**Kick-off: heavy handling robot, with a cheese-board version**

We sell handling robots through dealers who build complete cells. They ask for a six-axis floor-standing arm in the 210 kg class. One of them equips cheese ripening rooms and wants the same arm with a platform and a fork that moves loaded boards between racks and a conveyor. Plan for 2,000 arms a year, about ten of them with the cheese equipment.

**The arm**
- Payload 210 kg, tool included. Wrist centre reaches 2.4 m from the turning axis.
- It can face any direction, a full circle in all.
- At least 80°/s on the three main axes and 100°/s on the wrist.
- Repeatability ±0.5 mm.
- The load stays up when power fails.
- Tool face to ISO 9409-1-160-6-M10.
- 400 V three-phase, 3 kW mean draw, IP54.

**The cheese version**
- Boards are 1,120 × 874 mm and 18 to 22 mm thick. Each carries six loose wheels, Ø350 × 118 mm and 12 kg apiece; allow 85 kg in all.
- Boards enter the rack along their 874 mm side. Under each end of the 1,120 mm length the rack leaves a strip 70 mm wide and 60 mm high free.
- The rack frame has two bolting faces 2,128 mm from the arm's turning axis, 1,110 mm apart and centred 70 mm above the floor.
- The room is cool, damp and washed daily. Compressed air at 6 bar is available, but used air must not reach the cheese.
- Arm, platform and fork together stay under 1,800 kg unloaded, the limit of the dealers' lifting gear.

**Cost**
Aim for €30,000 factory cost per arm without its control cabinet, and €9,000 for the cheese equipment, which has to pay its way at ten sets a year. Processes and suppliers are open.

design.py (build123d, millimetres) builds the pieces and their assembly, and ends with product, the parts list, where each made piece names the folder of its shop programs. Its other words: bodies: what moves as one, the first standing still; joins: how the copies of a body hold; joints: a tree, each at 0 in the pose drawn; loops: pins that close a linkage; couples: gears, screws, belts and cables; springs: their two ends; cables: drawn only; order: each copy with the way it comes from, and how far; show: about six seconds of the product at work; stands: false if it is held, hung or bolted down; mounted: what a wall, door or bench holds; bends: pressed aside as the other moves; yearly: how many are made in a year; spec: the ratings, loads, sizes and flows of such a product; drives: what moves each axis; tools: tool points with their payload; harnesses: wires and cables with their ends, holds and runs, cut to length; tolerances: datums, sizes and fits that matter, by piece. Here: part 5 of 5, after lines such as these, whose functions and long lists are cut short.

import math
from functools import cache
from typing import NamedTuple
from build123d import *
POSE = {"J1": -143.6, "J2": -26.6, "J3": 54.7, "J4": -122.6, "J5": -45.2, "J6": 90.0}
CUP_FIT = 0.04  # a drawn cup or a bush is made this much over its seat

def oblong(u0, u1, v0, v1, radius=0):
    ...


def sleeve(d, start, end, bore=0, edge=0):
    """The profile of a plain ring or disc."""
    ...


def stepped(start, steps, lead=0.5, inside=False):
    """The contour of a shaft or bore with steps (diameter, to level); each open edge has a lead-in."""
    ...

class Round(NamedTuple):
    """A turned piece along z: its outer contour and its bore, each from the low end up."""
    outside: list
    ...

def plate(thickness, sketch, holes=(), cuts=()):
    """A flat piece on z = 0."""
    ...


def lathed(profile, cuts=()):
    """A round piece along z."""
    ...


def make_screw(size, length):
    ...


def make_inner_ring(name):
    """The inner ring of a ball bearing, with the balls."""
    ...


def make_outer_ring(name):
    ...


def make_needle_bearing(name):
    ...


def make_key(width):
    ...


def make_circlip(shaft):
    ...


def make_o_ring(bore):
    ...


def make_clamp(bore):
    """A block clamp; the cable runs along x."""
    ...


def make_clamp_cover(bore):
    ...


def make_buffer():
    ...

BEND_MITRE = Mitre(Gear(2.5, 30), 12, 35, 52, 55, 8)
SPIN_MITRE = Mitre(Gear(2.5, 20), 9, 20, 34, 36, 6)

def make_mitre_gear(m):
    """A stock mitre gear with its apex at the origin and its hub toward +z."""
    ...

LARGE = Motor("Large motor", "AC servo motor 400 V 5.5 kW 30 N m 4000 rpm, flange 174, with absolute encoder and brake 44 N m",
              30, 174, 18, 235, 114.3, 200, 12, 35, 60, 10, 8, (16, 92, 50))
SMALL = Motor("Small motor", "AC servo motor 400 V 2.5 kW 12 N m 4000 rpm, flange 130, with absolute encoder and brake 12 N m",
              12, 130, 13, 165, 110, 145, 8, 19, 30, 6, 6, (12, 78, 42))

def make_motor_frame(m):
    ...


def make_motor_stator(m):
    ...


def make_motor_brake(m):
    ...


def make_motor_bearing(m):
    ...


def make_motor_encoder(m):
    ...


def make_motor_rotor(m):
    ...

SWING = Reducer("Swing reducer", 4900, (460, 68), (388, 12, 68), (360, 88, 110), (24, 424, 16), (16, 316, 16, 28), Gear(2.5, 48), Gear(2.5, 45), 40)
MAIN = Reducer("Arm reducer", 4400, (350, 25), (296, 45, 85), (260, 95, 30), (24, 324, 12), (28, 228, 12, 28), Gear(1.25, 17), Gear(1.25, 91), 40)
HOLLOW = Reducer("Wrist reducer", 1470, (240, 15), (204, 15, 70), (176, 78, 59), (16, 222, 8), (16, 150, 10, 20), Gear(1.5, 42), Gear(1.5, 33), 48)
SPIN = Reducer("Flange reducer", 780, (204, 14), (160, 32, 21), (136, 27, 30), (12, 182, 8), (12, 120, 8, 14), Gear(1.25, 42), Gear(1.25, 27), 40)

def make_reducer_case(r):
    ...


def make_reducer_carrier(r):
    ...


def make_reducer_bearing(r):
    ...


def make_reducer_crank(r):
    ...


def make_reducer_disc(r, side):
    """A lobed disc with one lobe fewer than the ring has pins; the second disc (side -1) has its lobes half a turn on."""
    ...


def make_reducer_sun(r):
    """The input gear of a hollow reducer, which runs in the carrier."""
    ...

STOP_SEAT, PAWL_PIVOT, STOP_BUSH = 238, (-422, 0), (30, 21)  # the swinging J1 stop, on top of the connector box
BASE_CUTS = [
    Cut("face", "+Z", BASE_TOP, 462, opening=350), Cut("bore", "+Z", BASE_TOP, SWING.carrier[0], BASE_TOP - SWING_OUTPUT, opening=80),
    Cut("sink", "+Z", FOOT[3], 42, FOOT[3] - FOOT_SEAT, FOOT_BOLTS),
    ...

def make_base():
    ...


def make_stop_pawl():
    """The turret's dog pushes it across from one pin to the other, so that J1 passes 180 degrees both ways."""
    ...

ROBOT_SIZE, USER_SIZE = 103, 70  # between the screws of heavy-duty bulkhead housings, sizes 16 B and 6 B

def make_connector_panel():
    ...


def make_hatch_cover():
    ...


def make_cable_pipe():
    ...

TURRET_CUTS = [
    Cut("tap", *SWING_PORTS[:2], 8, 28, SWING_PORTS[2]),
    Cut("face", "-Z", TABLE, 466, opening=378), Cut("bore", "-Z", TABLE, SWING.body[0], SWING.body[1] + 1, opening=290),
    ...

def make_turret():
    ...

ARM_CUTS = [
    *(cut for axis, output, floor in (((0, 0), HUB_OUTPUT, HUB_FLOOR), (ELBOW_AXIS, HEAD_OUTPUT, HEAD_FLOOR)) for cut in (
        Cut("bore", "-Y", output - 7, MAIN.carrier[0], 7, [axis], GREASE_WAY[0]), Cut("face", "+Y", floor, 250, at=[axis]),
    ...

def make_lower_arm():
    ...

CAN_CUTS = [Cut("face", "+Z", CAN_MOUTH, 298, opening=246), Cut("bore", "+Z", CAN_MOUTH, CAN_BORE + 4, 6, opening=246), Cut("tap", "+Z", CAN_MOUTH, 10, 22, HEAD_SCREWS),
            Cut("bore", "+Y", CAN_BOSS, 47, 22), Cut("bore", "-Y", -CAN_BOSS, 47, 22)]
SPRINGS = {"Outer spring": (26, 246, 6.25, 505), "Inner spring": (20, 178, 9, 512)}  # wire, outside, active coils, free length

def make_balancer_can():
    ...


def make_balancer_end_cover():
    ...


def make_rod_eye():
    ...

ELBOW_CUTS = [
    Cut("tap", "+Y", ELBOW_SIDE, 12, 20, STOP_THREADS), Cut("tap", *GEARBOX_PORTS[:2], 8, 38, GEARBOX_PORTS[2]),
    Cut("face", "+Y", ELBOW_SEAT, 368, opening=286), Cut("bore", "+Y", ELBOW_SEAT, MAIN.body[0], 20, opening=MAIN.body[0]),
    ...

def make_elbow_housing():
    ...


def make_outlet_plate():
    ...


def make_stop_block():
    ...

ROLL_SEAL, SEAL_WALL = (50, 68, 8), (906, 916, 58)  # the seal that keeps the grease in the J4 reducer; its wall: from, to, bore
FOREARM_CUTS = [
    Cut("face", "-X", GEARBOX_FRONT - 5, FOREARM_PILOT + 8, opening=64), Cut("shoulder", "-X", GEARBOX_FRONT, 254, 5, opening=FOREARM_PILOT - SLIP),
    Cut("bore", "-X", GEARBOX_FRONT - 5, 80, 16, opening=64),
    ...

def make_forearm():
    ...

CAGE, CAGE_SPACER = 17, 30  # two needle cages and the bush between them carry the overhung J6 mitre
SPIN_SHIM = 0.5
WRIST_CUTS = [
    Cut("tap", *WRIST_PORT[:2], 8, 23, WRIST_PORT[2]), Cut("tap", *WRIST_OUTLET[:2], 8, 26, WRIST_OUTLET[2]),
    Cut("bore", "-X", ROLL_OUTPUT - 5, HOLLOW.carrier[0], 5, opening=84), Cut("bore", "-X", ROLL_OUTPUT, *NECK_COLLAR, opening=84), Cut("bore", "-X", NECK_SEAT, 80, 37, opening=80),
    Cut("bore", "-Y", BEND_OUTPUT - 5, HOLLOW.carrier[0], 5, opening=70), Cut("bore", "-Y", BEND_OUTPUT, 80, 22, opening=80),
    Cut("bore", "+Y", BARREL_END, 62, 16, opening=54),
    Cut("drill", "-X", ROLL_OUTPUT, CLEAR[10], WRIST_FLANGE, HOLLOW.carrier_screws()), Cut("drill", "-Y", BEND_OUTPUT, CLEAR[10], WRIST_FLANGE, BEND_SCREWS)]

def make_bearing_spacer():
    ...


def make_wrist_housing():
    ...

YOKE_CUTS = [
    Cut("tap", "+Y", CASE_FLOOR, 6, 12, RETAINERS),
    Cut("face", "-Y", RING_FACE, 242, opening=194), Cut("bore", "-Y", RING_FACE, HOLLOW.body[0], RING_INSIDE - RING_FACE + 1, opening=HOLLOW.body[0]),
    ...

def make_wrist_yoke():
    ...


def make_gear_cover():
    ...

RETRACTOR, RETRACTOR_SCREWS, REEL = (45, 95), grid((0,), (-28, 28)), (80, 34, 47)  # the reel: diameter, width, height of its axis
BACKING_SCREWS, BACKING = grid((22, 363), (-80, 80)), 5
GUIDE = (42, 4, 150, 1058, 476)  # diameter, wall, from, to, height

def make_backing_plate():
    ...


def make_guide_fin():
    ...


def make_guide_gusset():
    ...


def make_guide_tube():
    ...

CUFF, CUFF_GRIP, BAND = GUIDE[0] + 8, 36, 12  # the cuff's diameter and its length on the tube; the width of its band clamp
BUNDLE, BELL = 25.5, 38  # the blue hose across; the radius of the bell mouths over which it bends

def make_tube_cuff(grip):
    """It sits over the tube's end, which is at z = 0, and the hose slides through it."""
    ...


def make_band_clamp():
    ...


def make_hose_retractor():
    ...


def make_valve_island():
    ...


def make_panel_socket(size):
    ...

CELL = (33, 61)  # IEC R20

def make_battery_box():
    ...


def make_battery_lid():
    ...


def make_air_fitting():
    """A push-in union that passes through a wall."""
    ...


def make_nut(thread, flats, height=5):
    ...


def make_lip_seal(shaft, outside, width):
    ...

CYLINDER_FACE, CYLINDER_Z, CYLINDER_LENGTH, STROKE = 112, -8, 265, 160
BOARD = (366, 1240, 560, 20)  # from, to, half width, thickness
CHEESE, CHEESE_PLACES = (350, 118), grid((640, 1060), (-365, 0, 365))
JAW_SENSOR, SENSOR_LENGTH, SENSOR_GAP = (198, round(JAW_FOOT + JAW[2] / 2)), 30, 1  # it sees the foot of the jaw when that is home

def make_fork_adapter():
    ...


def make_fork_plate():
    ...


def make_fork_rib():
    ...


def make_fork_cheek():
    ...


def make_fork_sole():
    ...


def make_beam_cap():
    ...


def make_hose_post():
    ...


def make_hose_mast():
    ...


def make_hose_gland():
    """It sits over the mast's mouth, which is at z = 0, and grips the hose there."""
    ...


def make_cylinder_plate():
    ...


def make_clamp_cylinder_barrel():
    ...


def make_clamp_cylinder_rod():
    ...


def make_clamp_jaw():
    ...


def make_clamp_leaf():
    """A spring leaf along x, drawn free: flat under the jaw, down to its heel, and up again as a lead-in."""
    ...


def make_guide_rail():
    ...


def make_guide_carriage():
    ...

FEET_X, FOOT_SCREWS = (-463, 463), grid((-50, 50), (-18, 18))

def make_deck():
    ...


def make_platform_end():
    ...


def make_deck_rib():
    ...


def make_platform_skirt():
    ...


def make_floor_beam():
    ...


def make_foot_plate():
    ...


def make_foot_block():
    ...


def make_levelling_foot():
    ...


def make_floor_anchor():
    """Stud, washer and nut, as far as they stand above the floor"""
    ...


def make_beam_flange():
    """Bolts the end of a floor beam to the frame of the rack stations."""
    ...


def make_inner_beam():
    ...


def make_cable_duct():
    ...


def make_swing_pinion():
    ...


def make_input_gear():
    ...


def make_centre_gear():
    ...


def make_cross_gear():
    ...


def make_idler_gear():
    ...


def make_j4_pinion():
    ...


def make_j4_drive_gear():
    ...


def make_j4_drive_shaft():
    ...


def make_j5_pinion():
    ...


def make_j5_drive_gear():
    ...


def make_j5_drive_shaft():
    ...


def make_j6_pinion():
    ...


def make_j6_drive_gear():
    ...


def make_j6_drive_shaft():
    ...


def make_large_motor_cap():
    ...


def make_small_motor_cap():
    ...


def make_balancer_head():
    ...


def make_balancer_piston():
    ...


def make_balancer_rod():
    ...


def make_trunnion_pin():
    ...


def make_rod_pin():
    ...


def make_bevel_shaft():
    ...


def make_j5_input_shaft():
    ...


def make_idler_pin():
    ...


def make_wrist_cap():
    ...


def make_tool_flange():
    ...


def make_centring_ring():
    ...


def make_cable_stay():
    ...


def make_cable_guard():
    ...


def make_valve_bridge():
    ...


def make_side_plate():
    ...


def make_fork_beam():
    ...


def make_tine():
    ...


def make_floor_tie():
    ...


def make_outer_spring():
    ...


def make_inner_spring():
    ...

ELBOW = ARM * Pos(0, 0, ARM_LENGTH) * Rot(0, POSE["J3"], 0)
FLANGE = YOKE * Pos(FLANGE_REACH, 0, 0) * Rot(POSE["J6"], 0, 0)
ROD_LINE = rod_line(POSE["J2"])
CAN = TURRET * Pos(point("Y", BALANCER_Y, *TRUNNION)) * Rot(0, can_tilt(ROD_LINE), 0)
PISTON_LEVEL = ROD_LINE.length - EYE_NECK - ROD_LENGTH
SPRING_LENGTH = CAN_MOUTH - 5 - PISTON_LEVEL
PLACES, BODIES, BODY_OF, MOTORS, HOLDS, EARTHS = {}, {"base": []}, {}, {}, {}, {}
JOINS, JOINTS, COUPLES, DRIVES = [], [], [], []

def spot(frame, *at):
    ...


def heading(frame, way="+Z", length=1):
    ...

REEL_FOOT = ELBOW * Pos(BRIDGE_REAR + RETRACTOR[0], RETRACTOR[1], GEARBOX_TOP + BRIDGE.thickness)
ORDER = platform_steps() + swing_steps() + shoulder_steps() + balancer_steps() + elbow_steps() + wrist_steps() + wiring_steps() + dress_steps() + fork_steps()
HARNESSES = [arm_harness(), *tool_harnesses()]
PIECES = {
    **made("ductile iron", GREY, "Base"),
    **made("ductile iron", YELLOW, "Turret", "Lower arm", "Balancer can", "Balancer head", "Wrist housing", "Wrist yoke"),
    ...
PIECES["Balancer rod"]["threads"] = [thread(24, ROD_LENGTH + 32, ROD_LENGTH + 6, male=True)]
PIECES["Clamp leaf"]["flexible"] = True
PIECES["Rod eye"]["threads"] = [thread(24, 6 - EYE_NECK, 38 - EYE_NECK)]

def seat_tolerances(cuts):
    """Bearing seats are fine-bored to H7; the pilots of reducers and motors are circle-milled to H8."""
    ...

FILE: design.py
MACHINED = {"Base": BASE_CUTS, "Turret": TURRET_CUTS, "Lower arm": ARM_CUTS, "Balancer can": CAN_CUTS, "Elbow housing": ELBOW_CUTS,
            "Forearm": FOREARM_CUTS, "Wrist housing": WRIST_CUTS, "Wrist yoke": YOKE_CUTS}


def travel(seconds, *angles):
    return {"move": dict(zip(POSE, angles)), "seconds": seconds}


def grip(stroke):
    return {"move": {"left clamp": stroke, "right clamp": stroke}, "seconds": 0.6}


AT_THE_RACK, IN_THE_RACK = (13.3, -2.8, -12.3, -14.9, -0.1, 27.6), (30.3, 36.2, -44, -20.5, 15.9, 40.7)
ON_THE_WAY, OVER_THE_CONVEYOR = (60, 5, -12.3, -21.2, 17.1, 42.1), (130, 15, -10, -0.9, 25.7, 19.9)
# Played faster than the controller moves a loaded board
SHOW = [grip(STROKE), travel(0.8, *AT_THE_RACK), travel(1.2, *IN_THE_RACK), travel(1.2, *AT_THE_RACK),
        travel(1, *ON_THE_WAY), travel(1.4, *OVER_THE_CONVEYOR), grip(0)]


def copies(name, piece):
    return [location * piece for location in PLACES[name]]


if __name__ == "__main__":
    assembly = Compound(children=[
        *copies("Floor beam", make_floor_beam()),  # Floor beam
        *copies("Floor tie", make_floor_tie()),  # Floor tie
        *copies("Inner beam", make_inner_beam()),  # Inner beam
        *copies("Beam flange", make_beam_flange()),  # Beam flange
        *copies("Cable duct", make_cable_duct()),  # Cable duct
        *copies("Platform end", make_platform_end()),  # Platform end
        *copies("Platform skirt", make_platform_skirt()),  # Platform skirt
        *copies("Deck rib", make_deck_rib()),  # Deck rib
        *copies("Deck", make_deck()),  # Deck
        *copies("Foot plate", make_foot_plate()),  # Foot plate
        *copies("Foot block", make_foot_block()),  # Foot block
        *copies("Levelling foot", make_levelling_foot()),  # Levelling foot
        *copies("Nut M20", make_nut(20, 30, 18)),  # Nut M20
        *copies("Floor anchor", make_floor_anchor()),  # Floor anchor
        *copies("Base", make_base()),  # Base
        *copies("Swing reducer case", make_reducer_case(SWING)),  # Swing reducer case
        *copies("Swing reducer carrier", make_reducer_carrier(SWING)),  # Swing reducer carrier
        *copies("Swing reducer main bearing", make_reducer_bearing(SWING)),  # Swing reducer main bearing
        *copies("Swing reducer crank", make_reducer_crank(SWING)),  # Swing reducer crank
        *copies("Swing reducer first disc", make_reducer_disc(SWING, 1)),  # Swing reducer first disc
        *copies("Swing reducer second disc", make_reducer_disc(SWING, -1)),  # Swing reducer second disc
        *copies("Swing reducer sun gear", make_reducer_sun(SWING)),  # Swing reducer sun gear
        *copies("Cable pipe", make_cable_pipe()),  # Cable pipe
        *copies("Stop bush", lathed(sleeve(STOP_BUSH[0] - 0.1, 0, STOP_BUSH[1], 17))),  # Stop bush
        *copies("Stop pawl", make_stop_pawl()),  # Stop pawl
        *copies("Large washer M16", lathed(sleeve(50, 0, 3, 17))),  # Large washer M16
        *copies("Centre gear", make_centre_gear()),  # Centre gear
        *copies("Turret", make_turret()),  # Turret
        *copies("Lip seal", make_lip_seal(90, 110, 12)),  # Lip seal
        *copies("Lip seal 50", make_lip_seal(*ROLL_SEAL)),  # Lip seal 50
        *copies("Large motor frame", make_motor_frame(LARGE)),  # Large motor frame
        *copies("Large motor stator", make_motor_stator(LARGE)),  # Large motor stator
        *copies("Large motor brake", make_motor_brake(LARGE)),  # Large motor brake
        *copies("Large motor encoder", make_motor_encoder(LARGE)),  # Large motor encoder
        *copies("Large motor rotor", make_motor_rotor(LARGE)),  # Large motor rotor
        *copies("Large motor bearing", make_motor_bearing(LARGE)),  # Large motor bearing
        *copies("Large motor cap", make_large_motor_cap()),  # Large motor cap
        *copies("Swing pinion", make_swing_pinion()),  # Swing pinion
        *copies("Arm reducer case", make_reducer_case(MAIN)),  # Arm reducer case
        *copies("Arm reducer carrier", make_reducer_carrier(MAIN)),  # Arm reducer carrier
        *copies("Arm reducer main bearing", make_reducer_bearing(MAIN)),  # Arm reducer main bearing
        *copies("Arm reducer crank", make_reducer_crank(MAIN)),  # Arm reducer crank
        *copies("Arm reducer first disc", make_reducer_disc(MAIN, 1)),  # Arm reducer first disc
        *copies("Arm reducer second disc", make_reducer_disc(MAIN, -1)),  # Arm reducer second disc
        *copies("Buffer", make_buffer()),  # Buffer
        *copies("Lower arm", make_lower_arm()),  # Lower arm
        *copies("Input gear", make_input_gear()),  # Input gear
        *copies("Balancer rod", make_balancer_rod()),  # Balancer rod
        *copies("Balancer piston", make_balancer_piston()),  # Balancer piston
        *copies("Balancer can", make_balancer_can()),  # Balancer can
        *copies("Outer spring", make_outer_spring()),  # Outer spring
        *copies("Inner spring", make_inner_spring()),  # Inner spring
        *copies("Balancer head", make_balancer_head()),  # Balancer head
        *copies("Rod bush", lathed(sleeve(46 + CUP_FIT, 0, 60, 40.02))),  # Rod bush
        *copies("Rod eye", make_rod_eye()),  # Rod eye
        *copies("Balancer end cover", make_balancer_end_cover()),  # Balancer end cover
        *copies("Trunnion pin", make_trunnion_pin()),  # Trunnion pin
        *copies("Rod pin", make_rod_pin()),  # Rod pin
        *copies("Elbow housing", make_elbow_housing()),  # Elbow housing
        *copies("Stop block", make_stop_block()),  # Stop block
        *copies("Wrist reducer case", make_reducer_case(HOLLOW)),  # Wrist reducer case
        *copies("Wrist reducer carrier", make_reducer_carrier(HOLLOW)),  # Wrist reducer carrier
        *copies("Wrist reducer main bearing", make_reducer_bearing(HOLLOW)),  # Wrist reducer main bearing
        *copies("Wrist reducer crank", make_reducer_crank(HOLLOW)),  # Wrist reducer crank
        *copies("Wrist reducer first disc", make_reducer_disc(HOLLOW, 1)),  # Wrist reducer first disc
        *copies("Wrist reducer second disc", make_reducer_disc(HOLLOW, -1)),  # Wrist reducer second disc
        *copies("Flange reducer case", make_reducer_case(SPIN)),  # Flange reducer case
        *copies("Flange reducer carrier", make_reducer_carrier(SPIN)),  # Flange reducer carrier
        *copies("Flange reducer main bearing", make_reducer_bearing(SPIN)),  # Flange reducer main bearing
        *copies("Flange reducer crank", make_reducer_crank(SPIN)),  # Flange reducer crank
        *copies("Flange reducer first disc", make_reducer_disc(SPIN, 1)),  # Flange reducer first disc
        *copies("Flange reducer second disc", make_reducer_disc(SPIN, -1)),  # Flange reducer second disc
        *copies("Wrist reducer sun gear", make_reducer_sun(HOLLOW)),  # Wrist reducer sun gear
        *copies("Flange reducer sun gear", make_reducer_sun(SPIN)),  # Flange reducer sun gear
        *copies("J6 drive shaft", make_j6_drive_shaft()),  # J6 drive shaft
        *copies("J6 drive gear", make_j6_drive_gear()),  # J6 drive gear
        *copies("J5 drive shaft", make_j5_drive_shaft()),  # J5 drive shaft
        *copies("J5 drive gear", make_j5_drive_gear()),  # J5 drive gear
        *copies("J4 drive shaft", make_j4_drive_shaft()),  # J4 drive shaft
        *copies("J4 drive gear", make_j4_drive_gear()),  # J4 drive gear
        *copies("Forearm", make_forearm()),  # Forearm
        *copies("Large washer M6", lathed(sleeve(18, 0, 1.6, 6.4))),  # Large washer M6
        *copies("Bearing spacer", make_bearing_spacer()),  # Bearing spacer
        *copies("Large mitre gear", make_mitre_gear(BEND_MITRE)),  # Large mitre gear
        *copies("Small mitre gear", make_mitre_gear(SPIN_MITRE)),  # Small mitre gear
        *copies("Wrist housing", make_wrist_housing()),  # Wrist housing
        *copies("Wrist yoke", make_wrist_yoke()),  # Wrist yoke
        *copies("Bevel shaft", make_bevel_shaft()),  # Bevel shaft
        *copies("Cross gear", make_cross_gear()),  # Cross gear
        *copies("Idler gear", make_idler_gear()),  # Idler gear
        *copies("Gear cover", make_gear_cover()),  # Gear cover
        *copies("Idler pin", make_idler_pin()),  # Idler pin
        *copies("J5 input shaft", make_j5_input_shaft()),  # J5 input shaft
        *copies("Shim", lathed(sleeve(79.9, 0, 1, 63))),  # Shim
        *copies("Wrist cap", make_wrist_cap()),  # Wrist cap
        *copies("Tool flange", make_tool_flange()),  # Tool flange
        *copies("Small motor frame", make_motor_frame(SMALL)),  # Small motor frame
        *copies("Small motor stator", make_motor_stator(SMALL)),  # Small motor stator
        *copies("Small motor brake", make_motor_brake(SMALL)),  # Small motor brake
        *copies("Small motor encoder", make_motor_encoder(SMALL)),  # Small motor encoder
        *copies("Small motor rotor", make_motor_rotor(SMALL)),  # Small motor rotor
        *copies("Small motor bearing", make_motor_bearing(SMALL)),  # Small motor bearing
        *copies("Small motor cap", make_small_motor_cap()),  # Small motor cap
        *copies("J6 pinion", make_j6_pinion()),  # J6 pinion
        *copies("J5 pinion", make_j5_pinion()),  # J5 pinion
        *copies("J4 pinion", make_j4_pinion()),  # J4 pinion
        *copies("Cable stay", make_cable_stay()),  # Cable stay
        *copies("Cable guard", make_cable_guard()),  # Cable guard
        *copies("Outlet plate", make_outlet_plate()),  # Outlet plate
        *copies("Air fitting", make_air_fitting()),  # Air fitting
        *copies("User socket", make_panel_socket(USER_SIZE)),  # User socket
        *copies("Connector panel", make_connector_panel()),  # Connector panel
        *copies("Lock nut M16", make_nut(16, 22)),  # Lock nut M16
        *copies("Nut M6", make_nut(6, 10, 5.2)),  # Nut M6
        *copies("Panel socket", make_panel_socket(ROBOT_SIZE)),  # Panel socket
        *copies("Battery box", make_battery_box()),  # Battery box
        *copies("Battery cell", lathed(sleeve(CELL[0], 0, CELL[1], edge=1))),  # Battery cell
        *copies("Battery lid", make_battery_lid()),  # Battery lid
        *copies("Hatch cover", make_hatch_cover()),  # Hatch cover
        *copies("Valve bridge", make_valve_bridge()),  # Valve bridge
        *copies("Guide fin", make_guide_fin()),  # Guide fin
        *copies("Guide tube", make_guide_tube()),  # Guide tube
        *copies("Guide gusset", make_guide_gusset()),  # Guide gusset
        *copies("Tube grommet", make_tube_cuff(10)),  # Tube grommet

        *copies("Tube cuff", make_tube_cuff(CUFF_GRIP)),  # Tube cuff
        *copies("Band clamp", make_band_clamp()),  # Band clamp
        *copies("Hose retractor", make_hose_retractor()),  # Hose retractor
        *copies("Valve island", make_valve_island()),  # Valve island
        *copies("Side plate", make_side_plate()),  # Side plate
        *copies("Backing plate", make_backing_plate()),  # Backing plate
        *copies("Spacer sleeve", lathed(sleeve(10, 0, BACKING, 6.4))),  # Spacer sleeve
        *copies("Centring ring", make_centring_ring()),  # Centring ring
        *copies("Dowel", lathed(Round(stepped(0, [(10, 24)], 1)).profile)),  # Dowel
        *copies("Fork adapter", make_fork_adapter()),  # Fork adapter
        *copies("Fork beam", make_fork_beam()),  # Fork beam
        *copies("Fork rib", make_fork_rib()),  # Fork rib
        *copies("Fork plate", make_fork_plate()),  # Fork plate
        *copies("Hose post", make_hose_post()),  # Hose post
        *copies("Hose mast", make_hose_mast()),  # Hose mast
        *copies("Hose gland", make_hose_gland()),  # Hose gland
        *copies("Fork cheek", make_fork_cheek()),  # Fork cheek
        *copies("Fork sole", make_fork_sole()),  # Fork sole
        *copies("Beam cap", make_beam_cap()),  # Beam cap
        *copies("Tine", make_tine()),  # Tine
        *copies("Cylinder plate", make_cylinder_plate()),  # Cylinder plate
        *copies("Clamp cylinder barrel", make_clamp_cylinder_barrel()),  # Clamp cylinder barrel
        *copies("Clamp cylinder rod", make_clamp_cylinder_rod()),  # Clamp cylinder rod
        *copies("Guide rail", make_guide_rail()),  # Guide rail
        *copies("Guide carriage", make_guide_carriage()),  # Guide carriage
        *copies("Clamp leaf", make_clamp_leaf()),  # Clamp leaf
        *copies("Clamp jaw", make_clamp_jaw()),  # Clamp jaw
        *copies("Jaw sensor", lathed(sleeve(12, 0, SENSOR_LENGTH, edge=0.5))),  # Jaw sensor
        *copies("Lock nut M12", make_nut(12, 17)),  # Lock nut M12
        *copies("Cheese board", plate(BOARD[3], oblong(BOARD[0], BOARD[1], -BOARD[2], BOARD[2], 10))),  # Cheese board
        *copies("Cheese", lathed(sleeve(CHEESE[0], 0, CHEESE[1], edge=48))),  # Cheese
        *copies("Bearing 6004 inner ring", make_inner_ring("6004")),  # Bearing 6004 inner ring
        *copies("Bearing 6004 outer ring", make_outer_ring("6004")),  # Bearing 6004 outer ring
        *copies("Bearing 6010 inner ring", make_inner_ring("6010")),  # Bearing 6010 inner ring
        *copies("Bearing 6010 outer ring", make_outer_ring("6010")),  # Bearing 6010 outer ring
        *copies("Bearing 6206 inner ring", make_inner_ring("6206")),  # Bearing 6206 inner ring
        *copies("Bearing 6206 outer ring", make_outer_ring("6206")),  # Bearing 6206 outer ring
        *copies("Bearing 6207 inner ring", make_inner_ring("6207")),  # Bearing 6207 inner ring
        *copies("Bearing 6207 outer ring", make_outer_ring("6207")),  # Bearing 6207 outer ring
        *copies("Bearing 61822 inner ring", make_inner_ring("61822")),  # Bearing 61822 inner ring
        *copies("Bearing 61822 outer ring", make_outer_ring("61822")),  # Bearing 61822 outer ring
        *copies("Cable clamp 20", make_clamp(20)),  # Cable clamp 20
        *copies("Cable clamp 25", make_clamp(25)),  # Cable clamp 25
        *copies("Cable clamp 30", make_clamp(30)),  # Cable clamp 30
        *copies("Cable clamp 35", make_clamp(35)),  # Cable clamp 35
        *copies("Cable clamp 42", make_clamp(42)),  # Cable clamp 42
        *copies("Clamp cover", make_clamp_cover(25)),  # Clamp cover
        *copies("Key 6", make_key(6)),  # Key 6
        *copies("Key 8", make_key(8)),  # Key 8
        *copies("Key 10", make_key(10)),  # Key 10
        *copies("Key 14", make_key(14)),  # Key 14
        *copies("Needle bearing HK2016", make_needle_bearing("HK2016")),  # Needle bearing HK2016
        *copies("Needle bearing HK3516", make_needle_bearing("HK3516")),  # Needle bearing HK3516
        *copies("Needle bearing HK4020", make_needle_bearing("HK4020")),  # Needle bearing HK4020
        *copies("Needle cage", lathed(sleeve(25.96, 0.1, CAGE, 20.06))),  # Needle cage
        *copies("Cage spacer", lathed(sleeve(25, 0, CAGE_SPACER, 20.5))),  # Cage spacer
        *copies("Circlip 20", make_circlip(20)),  # Circlip 20
        *copies("Circlip 50", make_circlip(50)),  # Circlip 50
        *copies("Shim 20", lathed(sleeve(28, 0, SPIN_SHIM, 20.1))),  # Shim 20
        *copies("O-ring 115x2", make_o_ring(115)),  # O-ring 115x2
        *copies("O-ring 119x2", make_o_ring(119)),  # O-ring 119x2
        *copies("O-ring 120x2", make_o_ring(120)),  # O-ring 120x2
        *copies("O-ring 157x2", make_o_ring(157)),  # O-ring 157x2
        *copies("O-ring 198x2", make_o_ring(198)),  # O-ring 198x2
        *copies("O-ring 201x2", make_o_ring(201)),  # O-ring 201x2
        *copies("O-ring 286x2", make_o_ring(286)),  # O-ring 286x2
        *copies("O-ring 293x2", make_o_ring(293)),  # O-ring 293x2
        *copies("O-ring 385x2", make_o_ring(385)),  # O-ring 385x2
        *copies("Screw M4x10", make_screw(4, 10)),  # Screw M4x10
        *copies("Screw M4x12, stainless, thread lock", make_screw(4, 12)),  # Screw M4x12, stainless, thread lock
        *copies("Screw M4x14, stainless, thread lock", make_screw(4, 14)),  # Screw M4x14, stainless, thread lock
        *copies("Screw M4x20", make_screw(4, 20)),  # Screw M4x20
        *copies("Screw M4x25", make_screw(4, 25)),  # Screw M4x25
        *copies("Screw M6x10", make_screw(6, 10)),  # Screw M6x10
        *copies("Screw M6x12", make_screw(6, 12)),  # Screw M6x12
        *copies("Screw M6x12, thread lock", make_screw(6, 12)),  # Screw M6x12, thread lock
        *copies("Screw M6x16", make_screw(6, 16)),  # Screw M6x16
        *copies("Screw M6x20", make_screw(6, 20)),  # Screw M6x20
        *copies("Screw M6x20, stainless", make_screw(6, 20)),  # Screw M6x20, stainless
        *copies("Screw M6x20, thread lock", make_screw(6, 20)),  # Screw M6x20, thread lock
        *copies("Screw M6x45, stainless", make_screw(6, 45)),  # Screw M6x45, stainless
        *copies("Screw M6x45", make_screw(6, 45)),  # Screw M6x45
        *copies("Screw M6x45, thread lock", make_screw(6, 45)),  # Screw M6x45, thread lock
        *copies("Screw M6x50", make_screw(6, 50)),  # Screw M6x50
        *copies("Screw M6x55", make_screw(6, 55)),  # Screw M6x55
        *copies("Screw M6x65", make_screw(6, 65)),  # Screw M6x65
        *copies("Screw M6x65, stainless", make_screw(6, 65)),  # Screw M6x65, stainless
        *copies("Screw M6x65, thread lock", make_screw(6, 65)),  # Screw M6x65, thread lock
        *copies("Screw M8x8, thread sealant", make_screw(8, 8)),  # Screw M8x8, thread sealant
        *copies("Screw M8x12, thread sealant", make_screw(8, 12)),  # Screw M8x12, thread sealant
        *copies("Screw M8x20", make_screw(8, 20)),  # Screw M8x20
        *copies("Screw M8x20, thread lock", make_screw(8, 20)),  # Screw M8x20, thread lock
        *copies("Screw M8x25", make_screw(8, 25)),  # Screw M8x25
        *copies("Screw M8x25, stainless, thread lock", make_screw(8, 25)),  # Screw M8x25, stainless, thread lock
        *copies("Screw M8x30", make_screw(8, 30)),  # Screw M8x30
        *copies("Screw M8x45", make_screw(8, 45)),  # Screw M8x45
        *copies("Screw M8x80, thread lock", make_screw(8, 80)),  # Screw M8x80, thread lock
        *copies("Screw M10x20, stainless, thread lock", make_screw(10, 20)),  # Screw M10x20, stainless, thread lock
        *copies("Screw M10x35", make_screw(10, 35)),  # Screw M10x35
        *copies("Screw M10x40", make_screw(10, 40)),  # Screw M10x40
        *copies("Screw M12x30, stainless", make_screw(12, 30)),  # Screw M12x30, stainless
        *copies("Screw M12x35", make_screw(12, 35)),  # Screw M12x35
        *copies("Screw M12x40", make_screw(12, 40)),  # Screw M12x40
        *copies("Screw M12x45", make_screw(12, 45)),  # Screw M12x45
        *copies("Screw M12x45, thread lock", make_screw(12, 45)),  # Screw M12x45, thread lock
        *copies("Screw M12x55", make_screw(12, 55)),  # Screw M12x55
        *copies("Screw M16x40, thread lock", make_screw(16, 40)),  # Screw M16x40, thread lock
        *copies("Screw M16x45, thread lock", make_screw(16, 45)),  # Screw M16x45, thread lock
        *copies("Screw M16x50", make_screw(16, 50)),  # Screw M16x50
        *copies("Screw M16x55", make_screw(16, 55)),  # Screw M16x55
        *copies("Screw M20x50, thread lock", make_screw(20, 50)),  # Screw M20x50, thread lock
        *copies("Screw M20x60", make_screw(20, 60)),  # Screw M20x60
        *copies("Washer M6", lathed(sleeve(12, 0, 1.6, 6.4))),  # Washer M6
        *copies("Washer M8", lathed(sleeve(16, 0, 1.6, 8.4))),  # Washer M8
        *copies("Washer M10", lathed(sleeve(20, 0, 2, 10.5))),  # Washer M10
        *copies("Washer M20", lathed(sleeve(37, 0, 3, 21))),  # Washer M20
    ])

product = {
    "name": "Six-axis industrial robot arm with cheese-board fork",
    "yearly": 2000,  # of the arm; platform, hose guide and fork are built some ten a year
    "pieces": PIECES,
    "bodies": BODIES,
    "joins": JOINS,
    "joints": JOINTS,
    "couples": COUPLES,
    "loops": [{"between": ["balancer rod", "lower arm"], "at": spot(CAN, 0, 0, ROD_LINE.length), "axis": heading(CAN, "+Y")}],
    "springs": [{"copy": f"{name}-1", "from": ["balancer rod", spot(CAN, 0, 0, PISTON_LEVEL)], "to": ["balancer", spot(CAN, 0, 0, PISTON_LEVEL + SPRING_LENGTH)]} for name in SPRINGS],
    "bends": [[f"Clamp leaf-{k}", "Cheese board-1"] for k in (1, 2)],
    "drives": sorted(DRIVES, key=lambda drive: drive["joint"]),  # the balancer takes about 6 kN m off J2 at full reach
    "tools": [{"on": "Tool flange-1", "at": spot(FLANGE), "payload_kg": 210}],
    "harnesses": HARNESSES,
    "cables": [{"d": 1.5, "finish": "steel", "through": [["elbow", spot(REEL_FOOT, REEL[0] / 2, 0, REEL[2] + REEL[0] / 2 - 8), heading(ELBOW, "+X")],
                                                          ["elbow", spot(ELBOW, GUIDE[2] - 20, BUNDLE / 2 + 1, GUIDE[4]), heading(ELBOW, "+X")]]}],  # the retractor's cord, to its grip on the hose
    "tolerances": {name: seat_tolerances(cuts) for name, cuts in MACHINED.items()},
    "order": ORDER,
    "show": SHOW,
    "stands": False,
    "mounted": [f"{piece}-{k + 1}" for piece in ("Levelling foot", "Floor anchor") for k in range(2 * len(FEET_X))],
    # IP54 holds for motors, plugs and gear rooms; the base and the junction room are open to the air
    "spec": {"grams": 1690000, "volts": 400, "watts": 3000, "ip": 54},  # watts: the mean draw
}
